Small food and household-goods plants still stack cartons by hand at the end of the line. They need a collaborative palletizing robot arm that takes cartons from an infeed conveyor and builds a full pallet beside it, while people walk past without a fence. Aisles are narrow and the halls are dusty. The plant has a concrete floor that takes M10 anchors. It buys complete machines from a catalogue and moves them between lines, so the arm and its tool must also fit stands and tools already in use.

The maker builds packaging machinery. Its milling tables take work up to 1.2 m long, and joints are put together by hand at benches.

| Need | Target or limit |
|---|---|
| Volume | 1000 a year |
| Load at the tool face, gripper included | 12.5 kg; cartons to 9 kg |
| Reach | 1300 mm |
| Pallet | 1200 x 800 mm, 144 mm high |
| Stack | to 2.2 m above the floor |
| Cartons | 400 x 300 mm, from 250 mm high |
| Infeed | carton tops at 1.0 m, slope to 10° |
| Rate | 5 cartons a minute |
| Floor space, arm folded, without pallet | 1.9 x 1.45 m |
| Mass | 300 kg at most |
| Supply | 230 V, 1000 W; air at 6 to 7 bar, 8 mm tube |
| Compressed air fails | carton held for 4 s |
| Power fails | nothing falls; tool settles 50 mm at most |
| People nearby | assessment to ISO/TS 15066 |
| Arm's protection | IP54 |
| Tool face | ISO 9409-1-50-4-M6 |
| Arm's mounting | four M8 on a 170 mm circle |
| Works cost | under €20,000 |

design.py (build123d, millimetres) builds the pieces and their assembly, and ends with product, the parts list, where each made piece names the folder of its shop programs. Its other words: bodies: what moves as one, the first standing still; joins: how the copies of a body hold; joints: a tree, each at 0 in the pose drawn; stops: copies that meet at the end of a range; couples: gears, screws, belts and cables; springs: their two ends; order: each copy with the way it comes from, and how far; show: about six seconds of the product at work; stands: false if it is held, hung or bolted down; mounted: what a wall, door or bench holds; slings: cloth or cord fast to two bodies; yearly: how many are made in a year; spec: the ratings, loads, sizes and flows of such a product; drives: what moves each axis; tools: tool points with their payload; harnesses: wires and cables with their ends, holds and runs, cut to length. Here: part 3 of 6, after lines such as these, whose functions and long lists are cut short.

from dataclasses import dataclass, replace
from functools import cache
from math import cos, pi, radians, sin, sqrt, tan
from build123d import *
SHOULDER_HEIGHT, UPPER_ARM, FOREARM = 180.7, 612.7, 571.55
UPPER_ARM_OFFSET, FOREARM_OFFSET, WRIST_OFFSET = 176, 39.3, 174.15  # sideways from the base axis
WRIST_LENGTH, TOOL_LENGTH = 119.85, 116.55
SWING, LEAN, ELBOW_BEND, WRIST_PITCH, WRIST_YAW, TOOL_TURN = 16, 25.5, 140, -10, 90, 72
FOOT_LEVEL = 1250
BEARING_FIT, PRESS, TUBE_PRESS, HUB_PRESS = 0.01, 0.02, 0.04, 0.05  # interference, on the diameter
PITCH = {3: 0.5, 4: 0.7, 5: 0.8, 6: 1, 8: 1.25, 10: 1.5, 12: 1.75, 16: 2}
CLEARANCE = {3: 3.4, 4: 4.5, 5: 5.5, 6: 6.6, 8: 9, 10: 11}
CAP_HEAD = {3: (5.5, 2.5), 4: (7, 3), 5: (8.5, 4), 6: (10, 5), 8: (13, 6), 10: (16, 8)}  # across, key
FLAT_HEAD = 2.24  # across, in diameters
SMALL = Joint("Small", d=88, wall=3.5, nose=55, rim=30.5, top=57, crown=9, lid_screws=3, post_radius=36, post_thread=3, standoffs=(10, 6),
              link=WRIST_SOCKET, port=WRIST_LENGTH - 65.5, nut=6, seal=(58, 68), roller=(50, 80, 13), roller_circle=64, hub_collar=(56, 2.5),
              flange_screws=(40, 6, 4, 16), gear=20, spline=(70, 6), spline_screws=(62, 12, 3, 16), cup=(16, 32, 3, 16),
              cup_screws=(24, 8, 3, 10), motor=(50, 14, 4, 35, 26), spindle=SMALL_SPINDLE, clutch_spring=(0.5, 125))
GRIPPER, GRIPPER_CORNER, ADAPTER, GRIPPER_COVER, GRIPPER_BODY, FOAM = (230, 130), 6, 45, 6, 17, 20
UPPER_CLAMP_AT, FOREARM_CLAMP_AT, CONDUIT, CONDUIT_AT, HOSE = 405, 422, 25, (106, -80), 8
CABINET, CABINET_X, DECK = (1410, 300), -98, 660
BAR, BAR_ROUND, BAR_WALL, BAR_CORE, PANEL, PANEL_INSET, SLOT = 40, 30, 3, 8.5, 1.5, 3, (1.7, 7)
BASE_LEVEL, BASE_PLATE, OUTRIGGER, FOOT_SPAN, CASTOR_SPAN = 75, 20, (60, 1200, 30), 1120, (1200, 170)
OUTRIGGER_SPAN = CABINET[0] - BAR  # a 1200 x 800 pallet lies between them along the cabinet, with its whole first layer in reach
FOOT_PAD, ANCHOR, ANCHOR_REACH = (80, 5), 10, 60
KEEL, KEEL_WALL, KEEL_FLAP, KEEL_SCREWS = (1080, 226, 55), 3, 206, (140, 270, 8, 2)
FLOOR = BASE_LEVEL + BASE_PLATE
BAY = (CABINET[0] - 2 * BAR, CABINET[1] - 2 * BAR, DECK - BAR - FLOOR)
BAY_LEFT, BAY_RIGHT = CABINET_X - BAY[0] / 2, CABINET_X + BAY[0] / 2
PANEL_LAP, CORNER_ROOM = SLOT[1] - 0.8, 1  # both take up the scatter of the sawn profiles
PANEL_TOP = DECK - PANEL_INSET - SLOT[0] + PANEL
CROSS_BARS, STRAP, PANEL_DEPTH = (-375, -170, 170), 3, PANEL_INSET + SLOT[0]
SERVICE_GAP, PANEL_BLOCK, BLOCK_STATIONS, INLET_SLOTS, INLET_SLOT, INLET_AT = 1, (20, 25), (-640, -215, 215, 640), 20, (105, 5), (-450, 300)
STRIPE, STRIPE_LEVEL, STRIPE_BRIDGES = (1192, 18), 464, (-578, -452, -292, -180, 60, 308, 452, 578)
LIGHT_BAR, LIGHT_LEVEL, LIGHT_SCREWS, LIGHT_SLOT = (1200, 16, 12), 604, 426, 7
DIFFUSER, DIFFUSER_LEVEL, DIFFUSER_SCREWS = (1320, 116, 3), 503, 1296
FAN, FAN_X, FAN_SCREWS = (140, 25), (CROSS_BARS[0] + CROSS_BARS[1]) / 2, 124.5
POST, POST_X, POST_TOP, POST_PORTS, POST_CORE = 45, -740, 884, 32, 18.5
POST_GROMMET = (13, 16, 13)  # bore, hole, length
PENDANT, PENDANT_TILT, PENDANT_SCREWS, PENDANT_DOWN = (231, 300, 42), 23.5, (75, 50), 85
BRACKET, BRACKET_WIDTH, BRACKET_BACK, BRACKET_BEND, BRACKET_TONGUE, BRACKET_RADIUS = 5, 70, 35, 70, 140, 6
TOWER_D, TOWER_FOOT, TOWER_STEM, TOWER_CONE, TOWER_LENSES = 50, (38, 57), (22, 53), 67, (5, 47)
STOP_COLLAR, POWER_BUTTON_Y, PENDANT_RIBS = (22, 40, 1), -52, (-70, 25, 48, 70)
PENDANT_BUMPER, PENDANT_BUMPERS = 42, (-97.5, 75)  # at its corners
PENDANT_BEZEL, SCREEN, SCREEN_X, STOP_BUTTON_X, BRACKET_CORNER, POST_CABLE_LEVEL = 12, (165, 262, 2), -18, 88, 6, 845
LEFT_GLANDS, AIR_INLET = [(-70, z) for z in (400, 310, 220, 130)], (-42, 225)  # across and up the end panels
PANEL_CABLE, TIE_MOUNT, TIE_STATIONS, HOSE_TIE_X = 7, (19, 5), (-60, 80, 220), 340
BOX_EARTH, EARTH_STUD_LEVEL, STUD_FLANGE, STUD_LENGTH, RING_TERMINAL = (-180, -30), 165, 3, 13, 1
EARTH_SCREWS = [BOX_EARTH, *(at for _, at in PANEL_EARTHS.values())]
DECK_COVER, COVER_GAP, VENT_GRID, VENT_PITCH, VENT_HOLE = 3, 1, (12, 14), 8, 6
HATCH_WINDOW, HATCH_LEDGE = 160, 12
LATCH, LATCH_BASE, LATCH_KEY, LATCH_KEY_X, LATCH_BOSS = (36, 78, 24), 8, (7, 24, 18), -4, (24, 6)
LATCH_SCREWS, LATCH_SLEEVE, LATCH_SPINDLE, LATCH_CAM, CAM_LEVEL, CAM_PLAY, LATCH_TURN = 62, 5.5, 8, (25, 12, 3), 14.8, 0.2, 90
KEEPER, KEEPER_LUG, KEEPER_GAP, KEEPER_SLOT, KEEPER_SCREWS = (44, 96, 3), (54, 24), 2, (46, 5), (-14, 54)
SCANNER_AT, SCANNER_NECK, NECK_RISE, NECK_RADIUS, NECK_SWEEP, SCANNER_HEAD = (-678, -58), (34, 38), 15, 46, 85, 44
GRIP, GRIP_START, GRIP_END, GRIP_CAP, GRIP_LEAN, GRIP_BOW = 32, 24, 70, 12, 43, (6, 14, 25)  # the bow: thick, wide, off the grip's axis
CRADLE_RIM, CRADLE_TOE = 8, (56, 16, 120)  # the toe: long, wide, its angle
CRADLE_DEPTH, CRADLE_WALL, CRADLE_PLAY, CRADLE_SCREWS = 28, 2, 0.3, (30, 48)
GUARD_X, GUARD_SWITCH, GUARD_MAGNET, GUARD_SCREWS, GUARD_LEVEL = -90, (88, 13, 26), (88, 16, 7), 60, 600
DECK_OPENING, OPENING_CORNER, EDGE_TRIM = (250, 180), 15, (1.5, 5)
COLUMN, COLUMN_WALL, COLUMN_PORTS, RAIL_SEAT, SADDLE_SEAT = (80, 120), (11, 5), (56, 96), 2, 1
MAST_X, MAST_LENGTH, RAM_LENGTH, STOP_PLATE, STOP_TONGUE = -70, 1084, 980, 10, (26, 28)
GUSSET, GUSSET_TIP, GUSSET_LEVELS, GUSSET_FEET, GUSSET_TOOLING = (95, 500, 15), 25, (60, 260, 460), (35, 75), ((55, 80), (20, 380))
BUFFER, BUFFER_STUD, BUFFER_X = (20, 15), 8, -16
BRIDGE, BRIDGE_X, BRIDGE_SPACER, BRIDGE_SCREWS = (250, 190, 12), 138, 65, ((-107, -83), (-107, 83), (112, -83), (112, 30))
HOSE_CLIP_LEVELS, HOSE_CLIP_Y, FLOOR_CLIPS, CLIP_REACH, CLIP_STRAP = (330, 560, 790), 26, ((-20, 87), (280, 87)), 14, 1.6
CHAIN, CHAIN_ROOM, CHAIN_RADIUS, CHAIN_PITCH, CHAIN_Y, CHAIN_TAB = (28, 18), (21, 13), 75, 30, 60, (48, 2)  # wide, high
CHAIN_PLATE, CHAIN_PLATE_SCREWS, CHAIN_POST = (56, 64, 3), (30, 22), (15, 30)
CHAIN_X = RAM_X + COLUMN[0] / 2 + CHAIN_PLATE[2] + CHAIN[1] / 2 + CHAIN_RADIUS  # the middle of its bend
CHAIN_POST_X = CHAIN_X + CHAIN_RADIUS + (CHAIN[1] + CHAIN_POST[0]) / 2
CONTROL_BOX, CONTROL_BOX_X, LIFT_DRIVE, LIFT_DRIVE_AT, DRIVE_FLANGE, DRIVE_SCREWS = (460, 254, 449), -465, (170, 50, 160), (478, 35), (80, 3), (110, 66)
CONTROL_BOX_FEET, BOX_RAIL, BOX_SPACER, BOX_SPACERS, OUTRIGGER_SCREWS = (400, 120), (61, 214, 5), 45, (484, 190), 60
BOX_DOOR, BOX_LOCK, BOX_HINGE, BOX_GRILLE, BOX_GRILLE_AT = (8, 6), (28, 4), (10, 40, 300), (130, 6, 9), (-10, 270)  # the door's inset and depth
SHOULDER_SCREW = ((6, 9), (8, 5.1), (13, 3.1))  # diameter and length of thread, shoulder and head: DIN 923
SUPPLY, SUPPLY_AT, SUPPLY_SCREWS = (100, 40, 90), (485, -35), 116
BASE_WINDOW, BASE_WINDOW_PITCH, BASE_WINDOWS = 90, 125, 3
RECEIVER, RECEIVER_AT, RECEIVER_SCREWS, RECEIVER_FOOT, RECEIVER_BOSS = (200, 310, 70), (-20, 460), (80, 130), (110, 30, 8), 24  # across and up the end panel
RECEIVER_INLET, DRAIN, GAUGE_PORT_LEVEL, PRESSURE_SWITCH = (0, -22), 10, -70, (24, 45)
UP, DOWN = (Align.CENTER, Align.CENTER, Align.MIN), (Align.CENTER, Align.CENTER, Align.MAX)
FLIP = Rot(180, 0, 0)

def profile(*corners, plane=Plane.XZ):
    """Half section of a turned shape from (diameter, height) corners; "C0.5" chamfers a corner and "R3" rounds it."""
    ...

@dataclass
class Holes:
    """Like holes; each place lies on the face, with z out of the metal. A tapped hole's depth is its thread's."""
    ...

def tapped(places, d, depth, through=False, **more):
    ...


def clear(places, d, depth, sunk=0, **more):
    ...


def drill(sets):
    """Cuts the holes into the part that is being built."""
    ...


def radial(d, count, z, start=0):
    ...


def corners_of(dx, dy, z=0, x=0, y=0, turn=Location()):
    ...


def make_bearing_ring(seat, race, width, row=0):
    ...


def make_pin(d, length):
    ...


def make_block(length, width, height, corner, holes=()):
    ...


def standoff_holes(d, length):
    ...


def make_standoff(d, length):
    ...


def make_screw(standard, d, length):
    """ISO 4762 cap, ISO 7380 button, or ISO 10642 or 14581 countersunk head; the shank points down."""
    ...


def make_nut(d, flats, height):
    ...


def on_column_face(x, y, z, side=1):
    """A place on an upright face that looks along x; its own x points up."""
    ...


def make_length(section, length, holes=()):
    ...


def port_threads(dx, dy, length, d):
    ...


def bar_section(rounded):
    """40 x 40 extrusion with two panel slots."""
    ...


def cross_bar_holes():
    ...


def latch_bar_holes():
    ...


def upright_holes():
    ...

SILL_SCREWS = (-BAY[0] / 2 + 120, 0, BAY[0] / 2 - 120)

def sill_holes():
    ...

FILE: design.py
def make_end_rail():
    return make_length(bar_section(True), BAY[1])


def make_upright():
    return make_length(bar_section(True), BAY[2], upright_holes())


def make_cross_bar():
    return make_length(bar_section(False), BAY[1], cross_bar_holes())


def make_latch_bar():
    return make_length(bar_section(False), BAY[1], latch_bar_holes())


def make_sill():
    return make_length(bar_section(False), BAY[0], sill_holes())


def make_ball_corner():
    with BuildPart() as corner:
        Box(BAR, BAR, BAR)
        fillet(corner.edges().sort_by_distance((BAR, BAR, BAR))[:3], BAR_ROUND)
        for turn in ((0, 0, 0), (0, 90, 0), (-90, 0, 0)):  # its three pegs
            with Locations(Rot(*turn)):
                Cylinder(BAR_CORE / 2 + 2 * PRESS, BAR, align=DOWN)
    return corner.part


def strap_holes():
    return [clear(corners_of(0, BAR, turn=FLIP), 5, STRAP)]


def make_strap():
    """Ties a cross bar to a long rail from below"""
    return make_block(24, BAR + 24, STRAP, 3, strap_holes())


def base_plate_holes():
    """First the holes for uprights, mast, post, gusset and chain post; then the threads."""
    t, below = BASE_PLATE, lambda dx, dy, x, y=0: corners_of(dx, dy, 0, x - CABINET_X, y, FLIP)
    return [clear(below(CABINET[0] - BAR, CABINET[1] - BAR, CABINET_X), 10, t), clear(below(*COLUMN_PORTS, MAST_X), 10, t),
            clear(below(POST_PORTS, POST_PORTS, POST_X), 5, t, countersink=5 * FLAT_HEAD),
            clear([p for x in GUSSET_FEET for p in below(0, 0, MAST_X - COLUMN[0] / 2 - x)], 8, t), clear(below(0, CHAIN_POST[1] / 2, CHAIN_POST_X, CHAIN_Y), 6, t),
            tapped([Pos(BRIDGE_X + x - CABINET_X, y, t) for x, y in BRIDGE_SCREWS] + keel_screws(t), 8, t, True),
            tapped([p for x in SILL_SCREWS for p in corners_of(0, CABINET[1] - BAR, t, x)] + [Pos(BUFFER_X - CABINET_X, 0, t)]
                   + corners_of(*BOX_SPACERS, t, CONTROL_BOX_X - CABINET_X), 6, t, True),
            tapped(corners_of(OUTRIGGER_SPAN, OUTRIGGER_SCREWS, t) + corners_of(*CASTOR_SPAN, t), 10, t, True),
            tapped([Pos(x - CABINET_X, y, t) for x, y in (*EARTH_SCREWS, *FLOOR_CLIPS)] + corners_of(*DRIVE_SCREWS, t, LIFT_DRIVE_AT[0] - CABINET_X, LIFT_DRIVE_AT[1])
                   + corners_of(SUPPLY_SCREWS, 0, t, SUPPLY_AT[0] - CABINET_X, SUPPLY_AT[1]), 5, t, True)]


def make_base_plate():
    """Carries everything and is the ballast; the energy chain's loop dips through its slot, and it is lightened under the control box"""
    with BuildPart() as plate:
        add(make_block(*CABINET, BASE_PLATE, BAR_ROUND, base_plate_holes()))
        with BuildSketch(Pos(CHAIN_X - CABINET_X, CHAIN_Y)):
            RectangleRounded(2 * CHAIN_RADIUS + CHAIN[1] - 2, CHAIN[0] + 10, 4)
        with BuildSketch(Pos(CONTROL_BOX_X - CABINET_X, 0)):
            with GridLocations(BASE_WINDOW_PITCH, 0, BASE_WINDOWS, 1):
                Circle(BASE_WINDOW / 2)
        extrude(amount=BASE_PLATE, mode=Mode.SUBTRACT)
    return plate.part


def keel_screws(z, turn=Location()):
    return [Pos(0, 0, z) * p * turn for p in GridLocations(*KEEL_SCREWS).local_locations]


def keel_holes():
    return [clear(keel_screws(-KEEL_WALL, FLIP), 8, KEEL_WALL)]


def make_keel():
    """A hat section that closes the base plate to a box, stiff in bending and twist under the column. Its end flaps keep hands from chain and belt"""
    (length, width, depth), t = KEEL, KEEL_WALL
    half = [(width / 2, -depth), (width / 2, -t), (CABINET[1] / 2, -t), (CABINET[1] / 2, 0), (width / 2 - t, 0), (width / 2 - t, t - depth)]
    with BuildPart() as keel:
        with BuildSketch(Plane.YZ) as hat:
            Polygon(*half, *((-y, z) for y, z in reversed(half)), align=None)
            for k, radius in ((0, 2 * t), (1, t), (4, 2 * t), (5, t)):
                fillet([hat.vertices().sort_by_distance((side * half[k][0], half[k][1], 0))[0] for side in (-1, 1)], radius)
        extrude(amount=length / 2, both=True)
        with BuildSketch(Plane.XZ) as flaps:
            with Locations((0, -depth)):
                RectangleRounded(length + 4 * t, 2 * depth, 2 * t, align=(Align.CENTER, Align.MIN))
            with Locations((0, t - depth)):
                RectangleRounded(length + 2 * t, 2 * depth, t, align=(Align.CENTER, Align.MIN), mode=Mode.SUBTRACT)
            with Locations((0, -2)):
                Rectangle(2 * length, 2 * depth, align=(Align.CENTER, Align.MIN), mode=Mode.SUBTRACT)
        extrude(flaps.sketch, KEEL_FLAP / 2, both=True)
        drill(keel_holes())
    return keel.part


def outrigger_holes():
    t = OUTRIGGER[2]
    return [clear(corners_of(0, OUTRIGGER_SCREWS, turn=FLIP), 10, t), tapped(corners_of(0, FOOT_SPAN, t), 16, t, True), clear(corners_of(0, CABINET[1] - BAR, turn=FLIP), 10, t)]


def make_outrigger():
    with BuildPart() as bar:
        Box(*OUTRIGGER, align=UP)
        drill(outrigger_holes())
    return bar.part


def make_levelling_foot():
    """Its pad has a lug for an M10 floor anchor."""
    pad, thick = FOOT_PAD
    with BuildPart() as foot:
        revolve(profile((0, 0), (pad, 0), (pad, thick), (30, 20), (24, 20), (24, 30), (16, 30), (16, 95, "C1"), (0, 95)), Axis.Z)
        with BuildSketch():
            SlotCenterPoint((0, ANCHOR_REACH / 2), (0, 0), pad / 2)
            with Locations((0, ANCHOR_REACH)):
                Circle(CLEARANCE[ANCHOR] / 2, mode=Mode.SUBTRACT)
        extrude(amount=thick)
    return foot.part


CASTOR_AXLE = Pos(23, 0, -45) * Rot(90, 0, 0)


def make_castor_fork():
    with BuildPart() as fork:
        Cylinder(5, 15, align=UP)
        Cylinder(20, 14, align=DOWN)
        with BuildSketch(Plane.XZ.offset(11), Plane.XZ.offset(-13)):
            Polygon((-14, -13), (18, -53), (31, -49), (14, -13), align=None)
        extrude(amount=2)
        with Locations(CASTOR_AXLE):
            Cylinder(3, 30)
    return fork.part


def make_buffer():
    with BuildPart() as buffer:
        Cylinder(BUFFER[0] / 2, BUFFER[1], align=UP)
        Cylinder(3, BUFFER_STUD, align=DOWN)
    return buffer.part

def panel_outline(left, right, low, high, notches=(), stands=False):
    """A panel for that opening: it laps into the slots, and is notched where a ball corner sits."""
    with BuildSketch() as outline:
        with Locations((left - PANEL_LAP, high + PANEL_LAP)):
            RectangleRounded(right - left + 2 * PANEL_LAP, high - low + (1 if stands else 2) * PANEL_LAP, 1, align=(Align.MIN, Align.MAX))
        for x, y in notches:
            with Locations((x + (1 if x == right else -1) * (PANEL_LAP - CORNER_ROOM), y + (1 if y == high else -1) * (PANEL_LAP - CORNER_ROOM))):
                Rectangle(2 * PANEL_LAP, 2 * PANEL_LAP, mode=Mode.SUBTRACT)
    return outline.sketch


def side_outline():
    half, top = BAY[0] / 2, DECK - BAR
    return panel_outline(-half, half, FLOOR + BAR, top, [(-half, top), (half, top)])


def front_panel_holes():
    return [clear([Pos(k * LIGHT_SCREWS, LIGHT_LEVEL, PANEL) for k in (-1, 0, 1)], 4, PANEL), clear(corners_of(DIFFUSER_SCREWS, 0, PANEL, y=DIFFUSER_LEVEL), 5, PANEL)]


def make_front_panel():
    with BuildPart() as panel:
        extrude(side_outline(), PANEL)
        with BuildSketch():  # the lit stripe, with slanted bridges
            with Locations((0, STRIPE_LEVEL)):
                Rectangle(*STRIPE)
            with Locations(*((x, STRIPE_LEVEL) for x in STRIPE_BRIDGES)):
                Rectangle(4, 2 * STRIPE[1], rotation=40, mode=Mode.SUBTRACT)
            with Locations(*corners_of(2 * LIGHT_SCREWS, 0, y=LIGHT_LEVEL)):  # the light bar's outer screws sit in slots
                SlotOverall(LIGHT_SLOT, CLEARANCE[4])
        extrude(amount=PANEL, mode=Mode.SUBTRACT)
        drill(front_panel_holes())
    return panel.part


def rear_panel_holes():
    return [clear([Pos(x, DECK - BAR - PANEL_BLOCK[0] / 2, PANEL) for x in BLOCK_STATIONS], 6, PANEL),
            clear(corners_of(GUARD_SCREWS, 0, PANEL, CABINET_X - GUARD_X, GUARD_LEVEL), 4, PANEL)]


def make_rear_panel():
    """Stands in the sill's slot and comes off with four screws, which opens the whole cabinet and trips the guard switch; it lets the fan's air in"""
    with BuildPart() as panel:
        with BuildSketch():
            with Locations((0, FLOOR + BAR - PANEL_LAP)):
                RectangleRounded(BAY[0] - 2 * SERVICE_GAP, BAY[2] - BAR + PANEL_LAP - SERVICE_GAP, 3, align=(Align.CENTER, Align.MIN))
            with Locations(INLET_AT):
                with GridLocations(10, 0, INLET_SLOTS, 1):
                    SlotOverall(*INLET_SLOT, 90, mode=Mode.SUBTRACT)
        extrude(amount=PANEL)
        drill(rear_panel_holes())
    return panel.part


def panel_block_holes():
    side, length = PANEL_BLOCK
    return [clear(radial(side, 1, length - BAR / 2 + PANEL_DEPTH, 270), 5, side), tapped([Pos(0, 0, length)], 5, 8)]


def make_panel_block():
    """Hangs under the long rail and takes a screw of the rear panel"""
    side, length = PANEL_BLOCK
    with BuildPart() as block:
        Box(side, side, length, align=UP)
        drill(panel_block_holes())
    return block.part


def make_earth_stud():
    with BuildPart() as stud:
        revolve(profile((0, 0), (13, 0), (13, STUD_FLANGE), (5, STUD_FLANGE), (5, STUD_LENGTH, "C0.5"), (0, STUD_LENGTH)), Axis.Z)
    return stud.part


def make_end_panel(glands, holes=()):
    half, top = BAY[1] / 2, DECK - BAR
    return make_length(panel_outline(-half, half, FLOOR, top, [(-half, top), (half, top)], stands=True), PANEL,
                       [Holes([Pos(*at, PANEL) for at in glands], 16.4, PANEL, through=True), *holes])


RECEIVER_BACK = RECEIVER[0] / 2 + RECEIVER_FOOT[2] - 2  # from its axis to the panel
RECEIVER_PORTS = RECEIVER[1] / 2 + RECEIVER_BOSS / 2  # outlet and drain, above and below its middle
GAUGE_PORT = radial(RECEIVER[0] + RECEIVER_BOSS, 1, GAUGE_PORT_LEVEL, 180)[0]


def air_panel_holes():
    across, up = RECEIVER_AT
    return [clear(corners_of(*RECEIVER_SCREWS, PANEL, across, up), 5, PANEL), Holes([Pos(across, up - RECEIVER_PORTS, PANEL)], DRAIN + 6, PANEL, through=True)]


def make_air_end_panel():
    return make_end_panel([AIR_INLET], air_panel_holes())


def receiver_holes():
    feet = [on_column_face(RECEIVER_BACK, p.position.X, p.position.Y) for p in corners_of(*RECEIVER_SCREWS)]
    return [tapped(feet, 5, RECEIVER_FOOT[2], True), tapped([GAUGE_PORT], 10, RECEIVER_BOSS, True, fine=1)]


def make_air_receiver():
    """Stands upright on two feet against the end panel: the air comes in below and leaves at the top; the drain cock reaches through the panel"""
    (d, length, knuckle), (width, height, thick), wall = RECEIVER, RECEIVER_FOOT, 3
    shell = lambda t: profile((0, t - length / 2), (d - 2 * t, t - length / 2, f"R{knuckle - t}"), (d - 2 * t, length / 2 - t, f"R{knuckle - t}"), (0, length / 2 - t))
    with BuildPart() as receiver:
        revolve(shell(0), Axis.Z)
        Cylinder(RECEIVER_BOSS / 2, length + 2 * RECEIVER_BOSS)
        with Locations(*((RECEIVER_BACK, 0, side * RECEIVER_SCREWS[1] / 2) for side in (-1, 1))):
            Box(thick, width, height, align=(Align.MAX, Align.CENTER, Align.CENTER))
        with Locations(GAUGE_PORT):
            Cylinder(RECEIVER_BOSS / 2, RECEIVER_BOSS, align=DOWN)
        with Locations(*receiver_fittings()):
            Cylinder(HOSE / 2 + 3, RECEIVER_BOSS + wall, align=DOWN)
            Cylinder(HOSE / 2 - 1, RECEIVER_BOSS + 2 * wall, align=DOWN, mode=Mode.SUBTRACT)
        with Locations(on_column_face(RECEIVER_BACK + 16, 0, -RECEIVER_PORTS)):
            Cylinder(DRAIN / 2, RECEIVER_BACK + 16, align=DOWN)
            Cylinder(DRAIN / 2 + 2, 10, align=DOWN)
        revolve(shell(wall), Axis.Z, mode=Mode.SUBTRACT)
        Cylinder(HOSE / 2, RECEIVER_PORTS + HOSE / 2, align=UP, mode=Mode.SUBTRACT)
        drill(receiver_holes())
    return receiver.part


def receiver_fittings():
    """The mouths of its inlet and its outlet."""
    return Pos(*RECEIVER_INLET, -RECEIVER[1] / 2 - RECEIVER_BOSS) * FLIP, on_column_face(-RECEIVER_BOSS, 0, RECEIVER_PORTS, -1)


def make_pressure_switch():
    d, length = PRESSURE_SWITCH
    with BuildPart() as switch:
        revolve(profile((0, -9), (10, -9, "C0.8"), (10, 0), (d - 2, 0), (d - 2, length, "C2"), (0, length)), Axis.Z)
        add(make_nut(10, d, 10))
    return switch.part


DECK_EDGES = [BAY_LEFT, *(x + side * BAR / 2 for x in CROSS_BARS for side in (-1, 1)), BAY_RIGHT]
KEEPER_X = DECK_EDGES[1] - KEEPER_GAP - 2 * KEEPER[2]  # where its bend starts


def deck_outline(bay):
    left, right, half = *DECK_EDGES[2 * bay:2 * bay + 2], BAY[1] / 2
    return panel_outline(left, right, -half, half, [(x, y) for x in (left, right) if x in (BAY_LEFT, BAY_RIGHT) for y in (-half, half)])


def magnet_holes():
    return [tapped(corners_of(GUARD_SCREWS, 0, GUARD_MAGNET[2]), 4, GUARD_MAGNET[2], True)]


def guard_switch_holes():
    return [clear(corners_of(GUARD_SCREWS, 0, turn=FLIP), 5, GUARD_SWITCH[2])]


def cradle_holes():
    return [tapped([Rot(0, 0, CRADLE_TOE[2]) * Pos(x, 0, 0) * FLIP for x in CRADLE_SCREWS], 4, 5)]


def post_deck_holes():
    return [clear([Pos(*SCANNER_AT) * p for p in cradle_holes()[0].places], 4, PANEL)]


def make_post_deck():
    """The ledge that the hatch lies on, with a hand hole over the control box"""
    with BuildPart() as deck:
        extrude(deck_outline(0), PANEL)
        with BuildSketch():
            with Locations((POST_X, 0)):
                Rectangle(POST + 0.6, POST + 0.6)
            with Locations(SCANNER_AT):
                add(neck_section(CRADLE_WALL + 2 * CRADLE_PLAY))
            with Locations((DECK_EDGES[1] - HATCH_LEDGE - HATCH_WINDOW / 2, 0)):
                RectangleRounded(HATCH_WINDOW, HATCH_WINDOW, OPENING_CORNER)
        extrude(amount=PANEL, mode=Mode.SUBTRACT)
        drill(post_deck_holes())
    return deck.part


def fan_screws(thickness):
    return clear(corners_of(FAN_SCREWS, FAN_SCREWS, thickness, FAN_X), 4, thickness)


def make_vent_deck():
    """Carries the fan and the vent cover"""
    return make_length(deck_outline(1), PANEL, [fan_screws(PANEL), Holes([Pos(FAN_X, 0, PANEL)], FAN[0] - 6, PANEL, through=True)])


def cover_outline(bay):
    """A smoked cover lies in that bay, just under the top of the frame."""
    left, right = DECK_EDGES[2 * bay:2 * bay + 2]
    with BuildSketch() as outline:
        with Locations(((left + right) / 2, 0)):
            RectangleRounded(right - left - 2 * COVER_GAP, BAY[1] - 2 * COVER_GAP, 3)
    return outline.sketch


def hatch_holes():
    return [clear(corners_of(0, KEEPER_SCREWS[1], DECK_COVER, KEEPER_X + KEEPER_SCREWS[0]), 4, DECK_COVER)]


def make_hatch():
    """Unlatched, it lifts over the scanner's cradle and slides off the post."""
    toe = (Pos(*SCANNER_AT) * CRADLE_LEAD).position
    with BuildPart() as hatch:
        with BuildSketch():
            add(cover_outline(0))
            with Locations((POST_X + POST / 2 + COVER_GAP, 0)):
                RectangleRounded(2 * POST, POST + 2 * COVER_GAP, 4, align=(Align.MAX, Align.CENTER), mode=Mode.SUBTRACT)
            with Locations(SCANNER_AT):
                add(cradle_outline(COVER_GAP), mode=Mode.SUBTRACT)
            with Locations((toe.X, toe.Y)):  # lets the cradle's cable out
                Rectangle(POST / 2, 2 * PANEL_CABLE, align=(Align.MAX, Align.CENTER), mode=Mode.SUBTRACT)
        extrude(amount=DECK_COVER)
        drill(hatch_holes())
    return hatch.part


def vent_cover_holes():
    field = [Pos(FAN_X, 0, DECK_COVER) * p for p in GridLocations(VENT_PITCH, VENT_PITCH, *VENT_GRID).local_locations]
    return [fan_screws(DECK_COVER), Holes(field, VENT_HOLE, DECK_COVER, through=True)]


def make_vent_cover():
    return make_length(cover_outline(1), DECK_COVER, vent_cover_holes())


def keeper_holes():
    return [clear(corners_of(0, KEEPER_SCREWS[1], KEEPER[2], KEEPER_SCREWS[0]), 4, KEEPER[2])]


KEEPER_SLOT_LEVEL = DECK + CAM_LEVEL + LATCH_CAM[2] / 2 - PANEL_TOP - DECK_COVER


def make_hatch_keeper():
    """The latch's cam swings into the slot of its upright lug, by which the hatch is also lifted."""
    (length, width, t), (lug, height) = KEEPER, KEEPER_LUG
    with BuildPart() as keeper:
        with BuildSketch():
            RectangleRounded(length, width, t, align=(Align.MAX, Align.CENTER))
        extrude(amount=t)
        with BuildSketch(Plane.YZ):
            Rectangle(lug, t, align=(Align.CENTER, Align.MIN))
        revolve(axis=Axis((0, 0, 2 * t), (0, -1, 0)), revolution_arc=90)
        with BuildSketch(Plane.YZ.offset(t)) as upright:
            with Locations((0, height)):
                Rectangle(lug, height - 2 * t, align=(Align.CENTER, Align.MAX))
            fillet(upright.vertices().group_by(Axis.Y)[-1], t)
            with Locations((0, KEEPER_SLOT_LEVEL)):
                SlotOverall(*KEEPER_SLOT, mode=Mode.SUBTRACT)
        extrude(amount=t)
        drill(keeper_holes())
    return keeper.part


def make_column_deck():
    with BuildPart() as deck:
        extrude(deck_outline(2), PANEL)
        with BuildSketch():
            RectangleRounded(*DECK_OPENING, OPENING_CORNER)
        extrude(amount=PANEL, mode=Mode.SUBTRACT)
    return deck.part


def make_edge_trim():
    """Lines the deck's opening, where arm cable and hose pass as the lift rises"""
    wall, lip = EDGE_TRIM
    with BuildPart() as trim:
        for inward, mode in ((wall, Mode.ADD), (0, Mode.SUBTRACT)):
            with BuildSketch(Plane.XY.offset(-inward)):
                RectangleRounded(*(side + 2 * lip for side in DECK_OPENING), OPENING_CORNER + lip)
                RectangleRounded(*(side - 2 * inward for side in DECK_OPENING), OPENING_CORNER - inward, mode=Mode.SUBTRACT)
            extrude(amount=PANEL + 2 * inward, mode=mode)
    return trim.part


def make_end_deck():
    return make_length(deck_outline(3), PANEL)


def make_diffuser():
    with BuildPart() as diffuser:
        with BuildSketch():
            RectangleRounded(*DIFFUSER[:2], 3)
            with GridLocations(DIFFUSER_SCREWS, 0, 2, 1):
                SlotOverall(9, CLEARANCE[5], mode=Mode.SUBTRACT)  # the acrylic grows with warmth
        extrude(amount=DIFFUSER[2])
    return diffuser.part


def light_bar_holes():
    return [tapped([Pos(k * LIGHT_SCREWS, 0, LIGHT_BAR[2]) for k in (-1, 0, 1)], 4, 8)]


def fan_holes():
    return [clear(corners_of(FAN_SCREWS, FAN_SCREWS, FAN[1]), 4, FAN[1])]


def make_fan():
    side, height = FAN
    with BuildPart() as fan:
        add(make_block(side, side, height, 5, fan_holes()))
        Hole(side / 2 - 3)
        Cylinder(20, height - 3, align=UP)
        with PolarLocations(side / 4 + 8.5, 7):
            with Locations(Location((0, 0, 11), (35, 0, 0))):
                Box(side / 2 - 22, 24, 1.5)
    return fan.part


def post_section():
    with BuildSketch() as section:
        RectangleRounded(POST, POST, 3)
        Circle(POST_CORE / 2, mode=Mode.SUBTRACT)
        with PolarLocations(POST_PORTS / 2 + 0.5, 4):
            RectangleRounded(6, 20, 1.5, mode=Mode.SUBTRACT)
        with GridLocations(POST_PORTS, POST_PORTS, 2, 2):
            Circle((5 - PITCH[5]) / 2, mode=Mode.SUBTRACT)
    return section.sketch


def post_holes():
    length = POST_TOP - FLOOR
    return [port_threads(POST_PORTS, POST_PORTS, length, 5), tapped([Pos(0, 0, length)], 20, 16, fine=1.5),
            Holes(radial(POST, 1, POST_CABLE_LEVEL - FLOOR, 180), POST_GROMMET[1], POST / 2)]


def make_post():
    return make_length(post_section(), POST_TOP - FLOOR, post_holes())


def make_post_grommet():
    bore, hole, length = POST_GROMMET
    with BuildPart() as grommet:
        revolve(profile((bore, -length), (hole, -length, "C0.5"), (hole, 0), (hole + 4, 0), (hole + 4, 2, "R1"), (bore, 2, "R1.5")), Axis.Z)
    return grommet.part


TONGUE = Pos(-BRACKET_BEND, 0, -BRACKET_RADIUS) * Rot(0, -PENDANT_TILT, 0) * Pos(0, 0, BRACKET_RADIUS)


def bracket_holes():
    return [clear(corners_of(POST_PORTS, POST_PORTS, BRACKET), 5, BRACKET, countersink=10),
            clear([TONGUE * p for p in corners_of(*PENDANT_SCREWS, 0, -PENDANT_DOWN, turn=FLIP)], 4, BRACKET), Holes([Pos(0, 0, BRACKET)], 20.5, BRACKET, through=True)]


def make_pendant_bracket():
    with BuildPart() as bracket:
        with BuildSketch(Plane.YZ.offset(-BRACKET_BEND)) as strip:
            Rectangle(BRACKET_WIDTH, BRACKET, align=(Align.CENTER, Align.MIN))
        extrude(amount=BRACKET_BEND + BRACKET_BACK)
        revolve(strip.sketch, Axis((-BRACKET_BEND, 0, -BRACKET_RADIUS), (0, -1, 0)), PENDANT_TILT)
        with Locations(TONGUE):
            Box(BRACKET_TONGUE, BRACKET_WIDTH, BRACKET, align=(Align.MAX, Align.CENTER, Align.MIN))
        corners = bracket.edges().filter_by(lambda e: abs(e.length - BRACKET) < 1e-6).sort_by(Axis.X)
        fillet(corners[:2] + corners[-2:], BRACKET_CORNER)
        drill(bracket_holes())
    return bracket.part


def pendant_outline():
    length, width, _ = PENDANT
    half = [(-length / 2, width / 2), (length / 2 - 26, width / 2), (length / 2, width / 6)]
    with BuildSketch() as outline:
        Polygon(*((x, -y) for x, y in half), *reversed(half), align=None)
        fillet(outline.vertices(), 20)
    return outline.sketch


def pendant_holes():
    return [tapped(corners_of(*PENDANT_SCREWS, turn=FLIP), 4, 8)]


def make_pendant_case():
    with BuildPart() as bumper:
        revolve(profile((0, -2), (PENDANT_BUMPER, -2, "R12"), (PENDANT_BUMPER, PENDANT[2] - PENDANT_BEZEL, "R2"), (0, PENDANT[2] - PENDANT_BEZEL)), Axis.Z)
    with BuildPart() as case:
        extrude(pendant_outline(), PENDANT[2] - PENDANT_BEZEL)
        fillet(case.edges().group_by(Axis.Z)[0], 12)
        with BuildSketch(Plane.XY.offset(12)):  # ribs on the grips
            with Locations(*(p for x in PENDANT_RIBS for p in corners_of(0, PENDANT[1], 0, x))):
                SlotOverall(7, 3)
        extrude(amount=PENDANT[2] - PENDANT_BEZEL - 12)
        with Locations(*(p for x in PENDANT_BUMPERS for p in corners_of(0, PENDANT[1] - PENDANT_BUMPER + 6, 0, x))):
            add(bumper.part)
        with BuildSketch(Plane.XZ.offset(PENDANT[1] / 2 - 50)):  # hand strap
            with Locations((45, -2)):
                SlotOverall(95, 36)
                SlotOverall(83, 16, mode=Mode.SUBTRACT)
        extrude(amount=30)
        drill(pendant_holes())
    return case.part


def make_pendant_bezel():
    with BuildPart() as bezel:
        extrude(pendant_outline(), PENDANT_BEZEL)
        fillet(bezel.edges().group_by(Axis.Z)[-1], 8)
        with BuildSketch(Pos(SCREEN_X, 0, PENDANT_BEZEL)):
            RectangleRounded(*SCREEN[:2], 3)
        extrude(amount=-SCREEN[2] - 1, mode=Mode.SUBTRACT)
        chamfer(bezel.faces().sort_by(Axis.Z)[-1].inner_wires()[0].edges(), 0.9)
    return bezel.part


def make_power_button():
    """A metal rim round a lit ring."""
    with BuildPart() as button:
        revolve(profile((0, 0), (19, 0), (19, 2, "C1"), (14, 2), (14, 1), (11.5, 1), (11.5, 1.8), (0, 1.8)), Axis.Z)
    return button.part


def make_stop_button():
    with BuildPart() as button:
        revolve(profile((0, 0), (22, 0), (22, 8), (32, 10), (32, 20, "R4"), (0, 21)), Axis.Z)
    return button.part


TOWER_HEIGHT = TOWER_FOOT[1] + TOWER_STEM[1] + TOWER_CONE


def make_tower_stem():
    (foot, low), (stem, rise) = TOWER_FOOT, TOWER_STEM
    with BuildPart() as tower:
        revolve(profile((0, -15), (20, -15), (20, 0), (foot, 0), (foot - 4, low, "R4"), (stem, low), (stem, low + rise), (foot - 4, low + rise, "R3"),
                        (TOWER_D, TOWER_HEIGHT - 12), (TOWER_D, TOWER_HEIGHT), (0, TOWER_HEIGHT)), Axis.Z)
    return tower.part


def make_tower_lenses():
    count, height = TOWER_LENSES
    with BuildPart() as lens:
        Cylinder(TOWER_D / 2, height, align=UP)
        chamfer(lens.edges().filter_by(GeomType.CIRCLE), 1)
    with BuildPart() as stack:
        with Locations(*((0, 0, k * height) for k in range(count))):
            add(lens.part)
    return stack.part


NECK_END = Pos(NECK_RADIUS, 0, NECK_RISE) * Rot(0, NECK_SWEEP, 0) * Pos(-NECK_RADIUS, 0, 0)
SCANNER_GRIP = NECK_END * Rot(0, GRIP_LEAN - NECK_SWEEP, 0)
CRADLE_LEAD = Rot(0, 0, CRADLE_TOE[2]) * Pos(CRADLE_TOE[0], 0, CRADLE_RIM)


def neck_section(outward=0.0):
    with BuildSketch() as section:
        SlotOverall(SCANNER_NECK[1] + 2 * outward, SCANNER_NECK[0] + 2 * outward, 90)
    return section.sketch


def cradle_outline(outward=0.0):
    length, width, angle = CRADLE_TOE
    with BuildSketch() as outline:
        add(neck_section(CRADLE_PLAY + CRADLE_WALL + 1 + outward))
        with PolarLocations(length / 2, 1, angle):
            SlotCenterToCenter(length, width + 2 * outward)
    return outline.sketch


def make_scanner_cradle():
    """Radio base and charger, let into the deck: the scanner's nose stands in its pocket, and the cable goes into its toe."""
    with BuildPart() as cradle:
        extrude(cradle_outline(), CRADLE_RIM)
        fillet(cradle.edges().group_by(Axis.Z)[-1], 1.5)
        extrude(neck_section(CRADLE_PLAY + CRADLE_WALL), -CRADLE_DEPTH - CRADLE_WALL)
        extrude(neck_section(CRADLE_PLAY), CRADLE_DEPTH, both=True, mode=Mode.SUBTRACT)
        chamfer(cradle.faces().sort_by(Axis.Z)[-1].inner_wires()[0].edges(), 1)
        drill(cradle_holes())
    return cradle.part


def make_scanner_head():
    """The cordless hand scanner stands nose down in its cradle, and lifts out. Its neck arches into a round head; a finger bow runs from there to the grip's cap."""
    thick, wide, off = GRIP_BOW
    with BuildPart() as handle:
        with BuildLine(Plane.XZ) as bow:
            ThreePointArc((-GRIP / 2, 2), (-off, GRIP_END / 2), (-GRIP / 3, GRIP_END + GRIP_CAP / 3))
        with BuildSketch(Plane(bow.line @ 0, x_dir=(0, 1, 0), z_dir=bow.line % 0)):
            SlotOverall(wide, thick)
        sweep(path=bow.line)
        Sphere(SCANNER_HEAD / 2)
        revolve(profile((0, 0), (GRIP, 0), (GRIP, GRIP_START), (GRIP / 2, GRIP_START), (GRIP / 2, GRIP_END), (GRIP + 4, GRIP_END),
                        (GRIP + 4, GRIP_END + GRIP_CAP, f"R{GRIP_CAP - 2}"), (0, GRIP_END + GRIP_CAP)), Axis.Z)
        add(make_scanner_grip(), mode=Mode.SUBTRACT)
    with BuildPart() as head:
        with BuildSketch(Plane.XY.offset(NECK_RISE)) as neck:
            add(neck_section())
        extrude(amount=-NECK_RISE - CRADLE_DEPTH)
        fillet(head.edges().group_by(Axis.Z)[0], 3)
        revolve(neck.sketch, Axis((NECK_RADIUS, 0, NECK_RISE), (0, 1, 0)), NECK_SWEEP)
        with Locations(SCANNER_GRIP):
            add(handle.part)
    return head.part


def make_scanner_grip():
    with BuildPart() as grip:
        revolve(profile((GRIP / 2, GRIP_START), (GRIP - 3, GRIP_START), (GRIP + 3, GRIP_END - GRIP_CAP, "R80"), (GRIP + 3, GRIP_END), (GRIP / 2, GRIP_END)), Axis.Z)
    return grip.part


def make_ferrite():
    with BuildPart() as ferrite:
        revolve(profile((PANEL_CABLE, -35), (38, -35, "R14"), (30, 35, "R10"), (PANEL_CABLE, 35)), Axis.Z)
    return ferrite.part


def control_box_holes():
    return [tapped(corners_of(*CONTROL_BOX_FEET, turn=FLIP), 6, 12)]


def make_control_box():
    """Its door, with hinges and lock, faces the rear panel; a filter grille sits on each side."""
    (width, depth, height), (inset, door), (side, proud, louvres) = CONTROL_BOX, BOX_DOOR, BOX_GRILLE
    with BuildPart() as box:
        with Locations((0, -door / 2, 0)):
            Box(width, depth - door, height, align=UP)
        fillet(box.edges().filter_by(Axis.Y), 8)
        with Locations(Location((0, depth / 2 - door, height / 2), (-90, 0, 0))):
            add(make_block(width - 2 * inset, height - 2 * inset, door, 6))
            with Locations((width / 2 - 45, 0, door)):
                Cylinder(BOX_LOCK[0] / 2, BOX_LOCK[1], align=UP)
        with Locations(*((inset - width / 2, depth / 2 - door / 2, (height + k * BOX_HINGE[2]) / 2) for k in (-1, 1))):
            Cylinder(BOX_HINGE[0] / 2, BOX_HINGE[1])
        with Locations(*(on_column_face(k * width / 2, *BOX_GRILLE_AT, k) for k in (-1, 1))):
            add(make_block(side, side, proud, 6))
            with Locations((0, 0, 1)), GridLocations(12, 0, louvres, 1):
                Box(7, side - 20, proud, align=UP, mode=Mode.SUBTRACT)
        drill(control_box_holes())
    return box.part


RAIL_LANES = (BOX_SPACERS[0] - CONTROL_BOX_FEET[0]) / 2  # between a box rail's row of feet and its row of spacers


def box_rail_holes():
    """For the box's feet, and for the screw in the rear spacer."""
    t = BOX_RAIL[2]
    return [clear(corners_of(0, CONTROL_BOX_FEET[1], t, -RAIL_LANES / 2), 6, t), clear([Pos(RAIL_LANES / 2, BOX_SPACERS[1] / 2, t)], 6, t)]


def make_box_rail():
    """The control box slides in on two of these. The fork at the front goes under a shoulder screw; only the rear end is screwed down"""
    slot, front = SHOULDER_SCREW[1][0] + 0.6, -BOX_RAIL[1] / 2
    with BuildPart() as rail:
        add(make_block(*BOX_RAIL, 2, box_rail_holes()))
        with BuildSketch(Pos(RAIL_LANES / 2, 0)):
            SlotCenterPoint((0, front), (0, -BOX_SPACERS[1] / 2), slot)
            with Locations((0, front)):
                Rectangle(slot, slot, rotation=45)
        extrude(amount=BOX_RAIL[2], mode=Mode.SUBTRACT)
    return rail.part


def make_shoulder_screw():
    (d, length), (shoulder, height), (head, thick) = SHOULDER_SCREW
    with BuildPart() as screw:
        revolve(profile((0, -length), (d, -length, "C0.6"), (d, 0), (shoulder, 0), (shoulder, height), (head, height, "C0.5"), (head, height + thick, "C0.5"), (0, height + thick)), Axis.Z)
        with Locations((0, 0, height + thick)):
            Box(head, 1.6, 1.6, align=DOWN, mode=Mode.SUBTRACT)
    return screw.part


def supply_holes():
    return [clear(corners_of(SUPPLY_SCREWS, 0, DRIVE_FLANGE[1]), 5, DRIVE_FLANGE[1])]


def make_power_supply():
    with BuildPart() as supply:
        add(make_block(*SUPPLY, 3))
        add(make_block(SUPPLY_SCREWS + 14, SUPPLY[1], DRIVE_FLANGE[1], 3, supply_holes()))
    return supply.part


def lift_drive_holes():
    return [clear(corners_of(*DRIVE_SCREWS, DRIVE_FLANGE[1]), 5, DRIVE_FLANGE[1])]


def make_lift_drive():
    with BuildPart() as drive:
        add(make_block(*LIFT_DRIVE, 3))
        add(make_block(DRIVE_SCREWS[0] + 20, *DRIVE_FLANGE, 3, lift_drive_holes()))
    return drive.part


def latch_holes():
    return [clear(corners_of(0, LATCH_SCREWS, LATCH[2]), 4, LATCH[2], 5)]


def make_deck_switch_base():
    with BuildPart() as base:
        add(make_block(LATCH[0] + 2, LATCH[1], LATCH_BASE, 3, latch_holes()))
        Cylinder(LATCH_SLEEVE / 2, BAR + 1, align=DOWN)  # takes the lead through the bar
    return base.part


def make_deck_switch():
    """The hatch's latch and interlock."""
    reach, width, thick = LATCH_CAM
    with BuildPart() as switch:
        with Locations((0, 0, LATCH_BASE)):
            add(make_block(*LATCH[:2], LATCH[2] - LATCH_BASE, 4))
        fillet(switch.edges().group_by(Axis.Z)[-1], 2.5)
        with Locations((LATCH_KEY_X, 0, LATCH[2])):
            Cone(LATCH_BOSS[0] / 2, LATCH_BOSS[0] / 3, LATCH_BOSS[1], align=UP)
        with Locations((LATCH_KEY_X, 0, LATCH_BASE)):
            Cylinder((LATCH_SPINDLE + CAM_PLAY) / 2, LATCH[2], align=UP, mode=Mode.SUBTRACT)
        with BuildSketch(Pos(LATCH_KEY_X, 0, CAM_LEVEL - CAM_PLAY)):
            Circle(reach + 0.5)
            with Locations((width / 2, width / 2)):
                Rectangle(2 * reach, 2 * reach, align=Align.MAX, mode=Mode.INTERSECT)
            Circle(width / 2 + CAM_PLAY)
        extrude(amount=thick + 2 * CAM_PLAY, mode=Mode.SUBTRACT)
        drill(latch_holes())
    return switch.part


def make_deck_switch_key():
    (reach, width, thick), boss = LATCH_CAM, LATCH[2] + LATCH_BOSS[1] + CAM_PLAY
    with BuildPart() as key:
        revolve(profile((0, LATCH_BASE + 1), (LATCH_SPINDLE, LATCH_BASE + 1), (LATCH_SPINDLE, boss + 3, "C1"), (0, boss + 3)), Axis.Z)
        with BuildSketch(Plane.XY.offset(CAM_LEVEL)):
            SlotCenterPoint(((width / 2 - reach) / 2, 0), (0, 0), width)
        extrude(amount=thick)
        with BuildSketch(Plane.YZ):
            with Locations((0, boss)):
                RectangleRounded(LATCH_KEY[1], LATCH[2] + LATCH_KEY[2] - boss, 5, align=(Align.CENTER, Align.MIN))
        extrude(amount=LATCH_KEY[0] / 2, both=True)
    return key.part


# ---------------------------------------------------------------- the list of pieces and their places
PIECES, MAKERS, PLACES, BODIES, JOINS = {}, {}, {}, {"frame": []}, []
JOINTS, COUPLES, DRIVES, STOPS, SPRINGS = [], [], [], [], []
ALUMINIUM, EXTRUDED, CAST, STAINLESS, STEEL = "aluminium 6061-T6", "aluminium 6063-T6", "aluminium A356", "stainless steel 304", "mild steel S235"
BRIGHT, GREY, BLACK, BLUE, SMOKED = "aluminium", "#7d7b78 paint", "black paint", "#6fa2c9 plastic", "#4a4442 plastic"
WORLD = Location()


def thread(male, d, pitch, start, end):
    return {"male": male, "d": d, "pitch": pitch, "from": [round(v, 3) for v in start], "to": [round(v, 3) for v in end]}


def axial_thread(male, d, pitch, start, end):
    return thread(male, d, pitch, (0, 0, start), (0, 0, end))


def piece(name, maker, entry, holes=(), threads=(), **more):
    threads = [*threads, *(thread(False, h.d, h.pitch, p.position, (p * Pos(0, 0, -h.depth)).position) for h in holes if h.kind == "tap" for p in h.places)]
    PIECES[name], MAKERS[name] = entry | more | ({"threads": threads} if threads else {}), maker
    return name


def made(name, maker, material, finish, *args, **more):
    return piece(name, maker, {"folder": name.lower().replace(" ", "_"), "material": material, "finish": finish}, *args, **more)


def bought(name, maker, label, material, finish, grams, *args, **more):
    return piece(name, maker, {"bought": label, "material": material, "finish": finish, "grams": grams}, *args, **more)


def fit(name, body, *places):
    """Places copies of a piece on a body, and gives their names."""
    first = len(PLACES.setdefault(name, [])) + 1
    PLACES[name] += places
    names = [f"{name}-{first + k}" for k in range(len(places))]
    BODIES.setdefault(body, []).extend(names)
    return names


def join(how, first, second):
    JOINS.extend([a, b, how] for a in first for b in second)


def along(origin, x_dir, z_dir):
    return Plane(origin, x_dir=x_dir, z_dir=z_dir).location


def point(at, x=0, y=0, z=0):
    return [round(v, 4) for v in (at * Pos(x, y, z)).position]


def way(at, x=0, y=0, z=1):
    return [round(v, 7) for v in (at * Pos(x, y, z)).position - at.position]


def put(names, at=WORLD, travel=60):
    """A step of the assembly: the copies come in along z of that frame, from below if the travel is negative."""
    return {"put": names, "from": way(at, z=1 if travel > 0 else -1), "travel": abs(travel)}


def aside(name, steps, at=WORLD, travel=60):
    """Builds a group on the bench, then puts it in."""
    return [{"group": name, "steps": steps}, put([f"@{name}"], at, travel)]


def screw(name, standard, d, length, **more):
    """Cap screws in the joints are class 12.9. All threads in arm, gripper and lift take a sealing threadlocker, which no join lists"""
    maker = lambda: make_screw(standard, d, length)
    if standard == "ISO14581":
        return bought(name, maker, f"countersunk Torx screw M{d}x{length}, ISO 14581", "steel", "zinc steel", d * d * length / 140, threads=[axial_thread(True, d, PITCH[d], -d / 2, -length)])
    return piece(name, maker, {"bought": f"{standard} M{d}x{length}"}, **more)


def screw_in(name, body, at, holes, d, length, standard="ISO4762", clear_at=20, **more):
    """The step that drives a screw into each of these parallel holes."""
    sunk = holes.counterbore[1] if holes.counterbore else 0
    places = [at * p * Pos(0, 0, -sunk) for p in holes.places]
    return put(fit(screw(name, standard, d, length, **more), body, *places), places[0], length + sunk + clear_at)


def dowel(name, size):
    return piece(name, lambda: make_pin(*size), {"bought": f"ISO2338 {size[0]}x{size[1]}"})


FOOT = Pos(0, 0, FOOT_LEVEL)
J1 = FOOT * Pos(0, 0, SHOULDER_HEIGHT) * Rot(0, 0, SWING - 90)
J2 = J1 * Pos(UPPER_ARM_OFFSET, 0, 0) * Rot(0, 90, 0) * Rot(0, 0, 180 + LEAN)
J3 = J2 * Pos(UPPER_ARM, 0, 0) * Rot(0, 0, 180)
ELBOW = J3 * Pos(0, 0, FOREARM_OFFSET - UPPER_ARM_OFFSET) * Rot(0, 0, 180 - ELBOW_BEND)
J4 = ELBOW * Pos(FOREARM, 0, 0) * Rot(0, 180, 0)
J5 = J4 * Pos(0, 0, FOREARM_OFFSET - WRIST_OFFSET) * Rot(0, 0, 180 + WRIST_PITCH) * Rot(0, -90, 0)
J6 = J5 * Pos(0, 0, -WRIST_LENGTH) * Rot(0, 0, WRIST_YAW) * Rot(0, -90, 0)
TOOL = J6 * Pos(0, 0, -TOOL_LENGTH) * Rot(0, 0, TOOL_TURN)
TOOL_PORT = TOOL * Pos(0, 0, TOOL_LENGTH - SMALL.out)
COVER = TOOL * Pos(0, 0, -ADAPTER - GRIPPER_COVER)

# Torque without end, peak torque and speed of the joint, and the motor's rated torque, of which the gear passes on 80%.
# With 12.5 kg at the flange, gripper included, the level arm asks 272 N m of the shoulder and 123 of the elbow.
RATINGS = {"Large": (280, 330, 120, 3.7), "Medium": (130, 150, 180, 1.65), "Small": (28, 54, 180, 0.42)}
GEARS = {"Large": "high-torque teeth, 281 N m mean, 433 peak", "Medium": "high-torque teeth, 140 N m mean, 204 peak", "Small": "28 N m"}
# Grams of the gear's, the motor's and the roller bearing's parts
GRAMS = {"Large": ((445, 178, 267), (455, 85, 299), (402, 298)), "Medium": ((210, 84, 126), (215, 55, 151), (200, 150)), "Small": ((75, 28, 52), (69, 22, 49), (157, 113))}


def ball_bearing(name, number, size, race, inner_body, outer_body, at):
    (bore, outside, width), label = size, f"sealed ball bearing {number}-2RS"
    grams = lambda a, b: round(abs(a * a - b * b) * width / 240, 1)
    return (fit(bought(f"{name} inner ring", lambda: make_bearing_ring(bore, race, width, width / 2), label, "bearing steel", "ground steel", grams(bore, race)), inner_body, at),
            fit(bought(f"{name} outer ring", lambda: make_bearing_ring(outside, race + 0.1, width, width / 2), label, "bearing steel", "ground steel", grams(outside, race)), outer_body, at))


def standoff(d, length, name=None, material="brass"):
    return bought(name or f"Standoff M{d}x{length}", lambda: make_standoff(d, length), f"male-female hexagon standoff M{d} x {length} + {2 * d}", material, "nickel",
                  round(CAP_HEAD[d][0] ** 2 * length / 140, 1), standoff_holes(d, length), [axial_thread(True, d, PITCH[d], 0, -2 * d)])
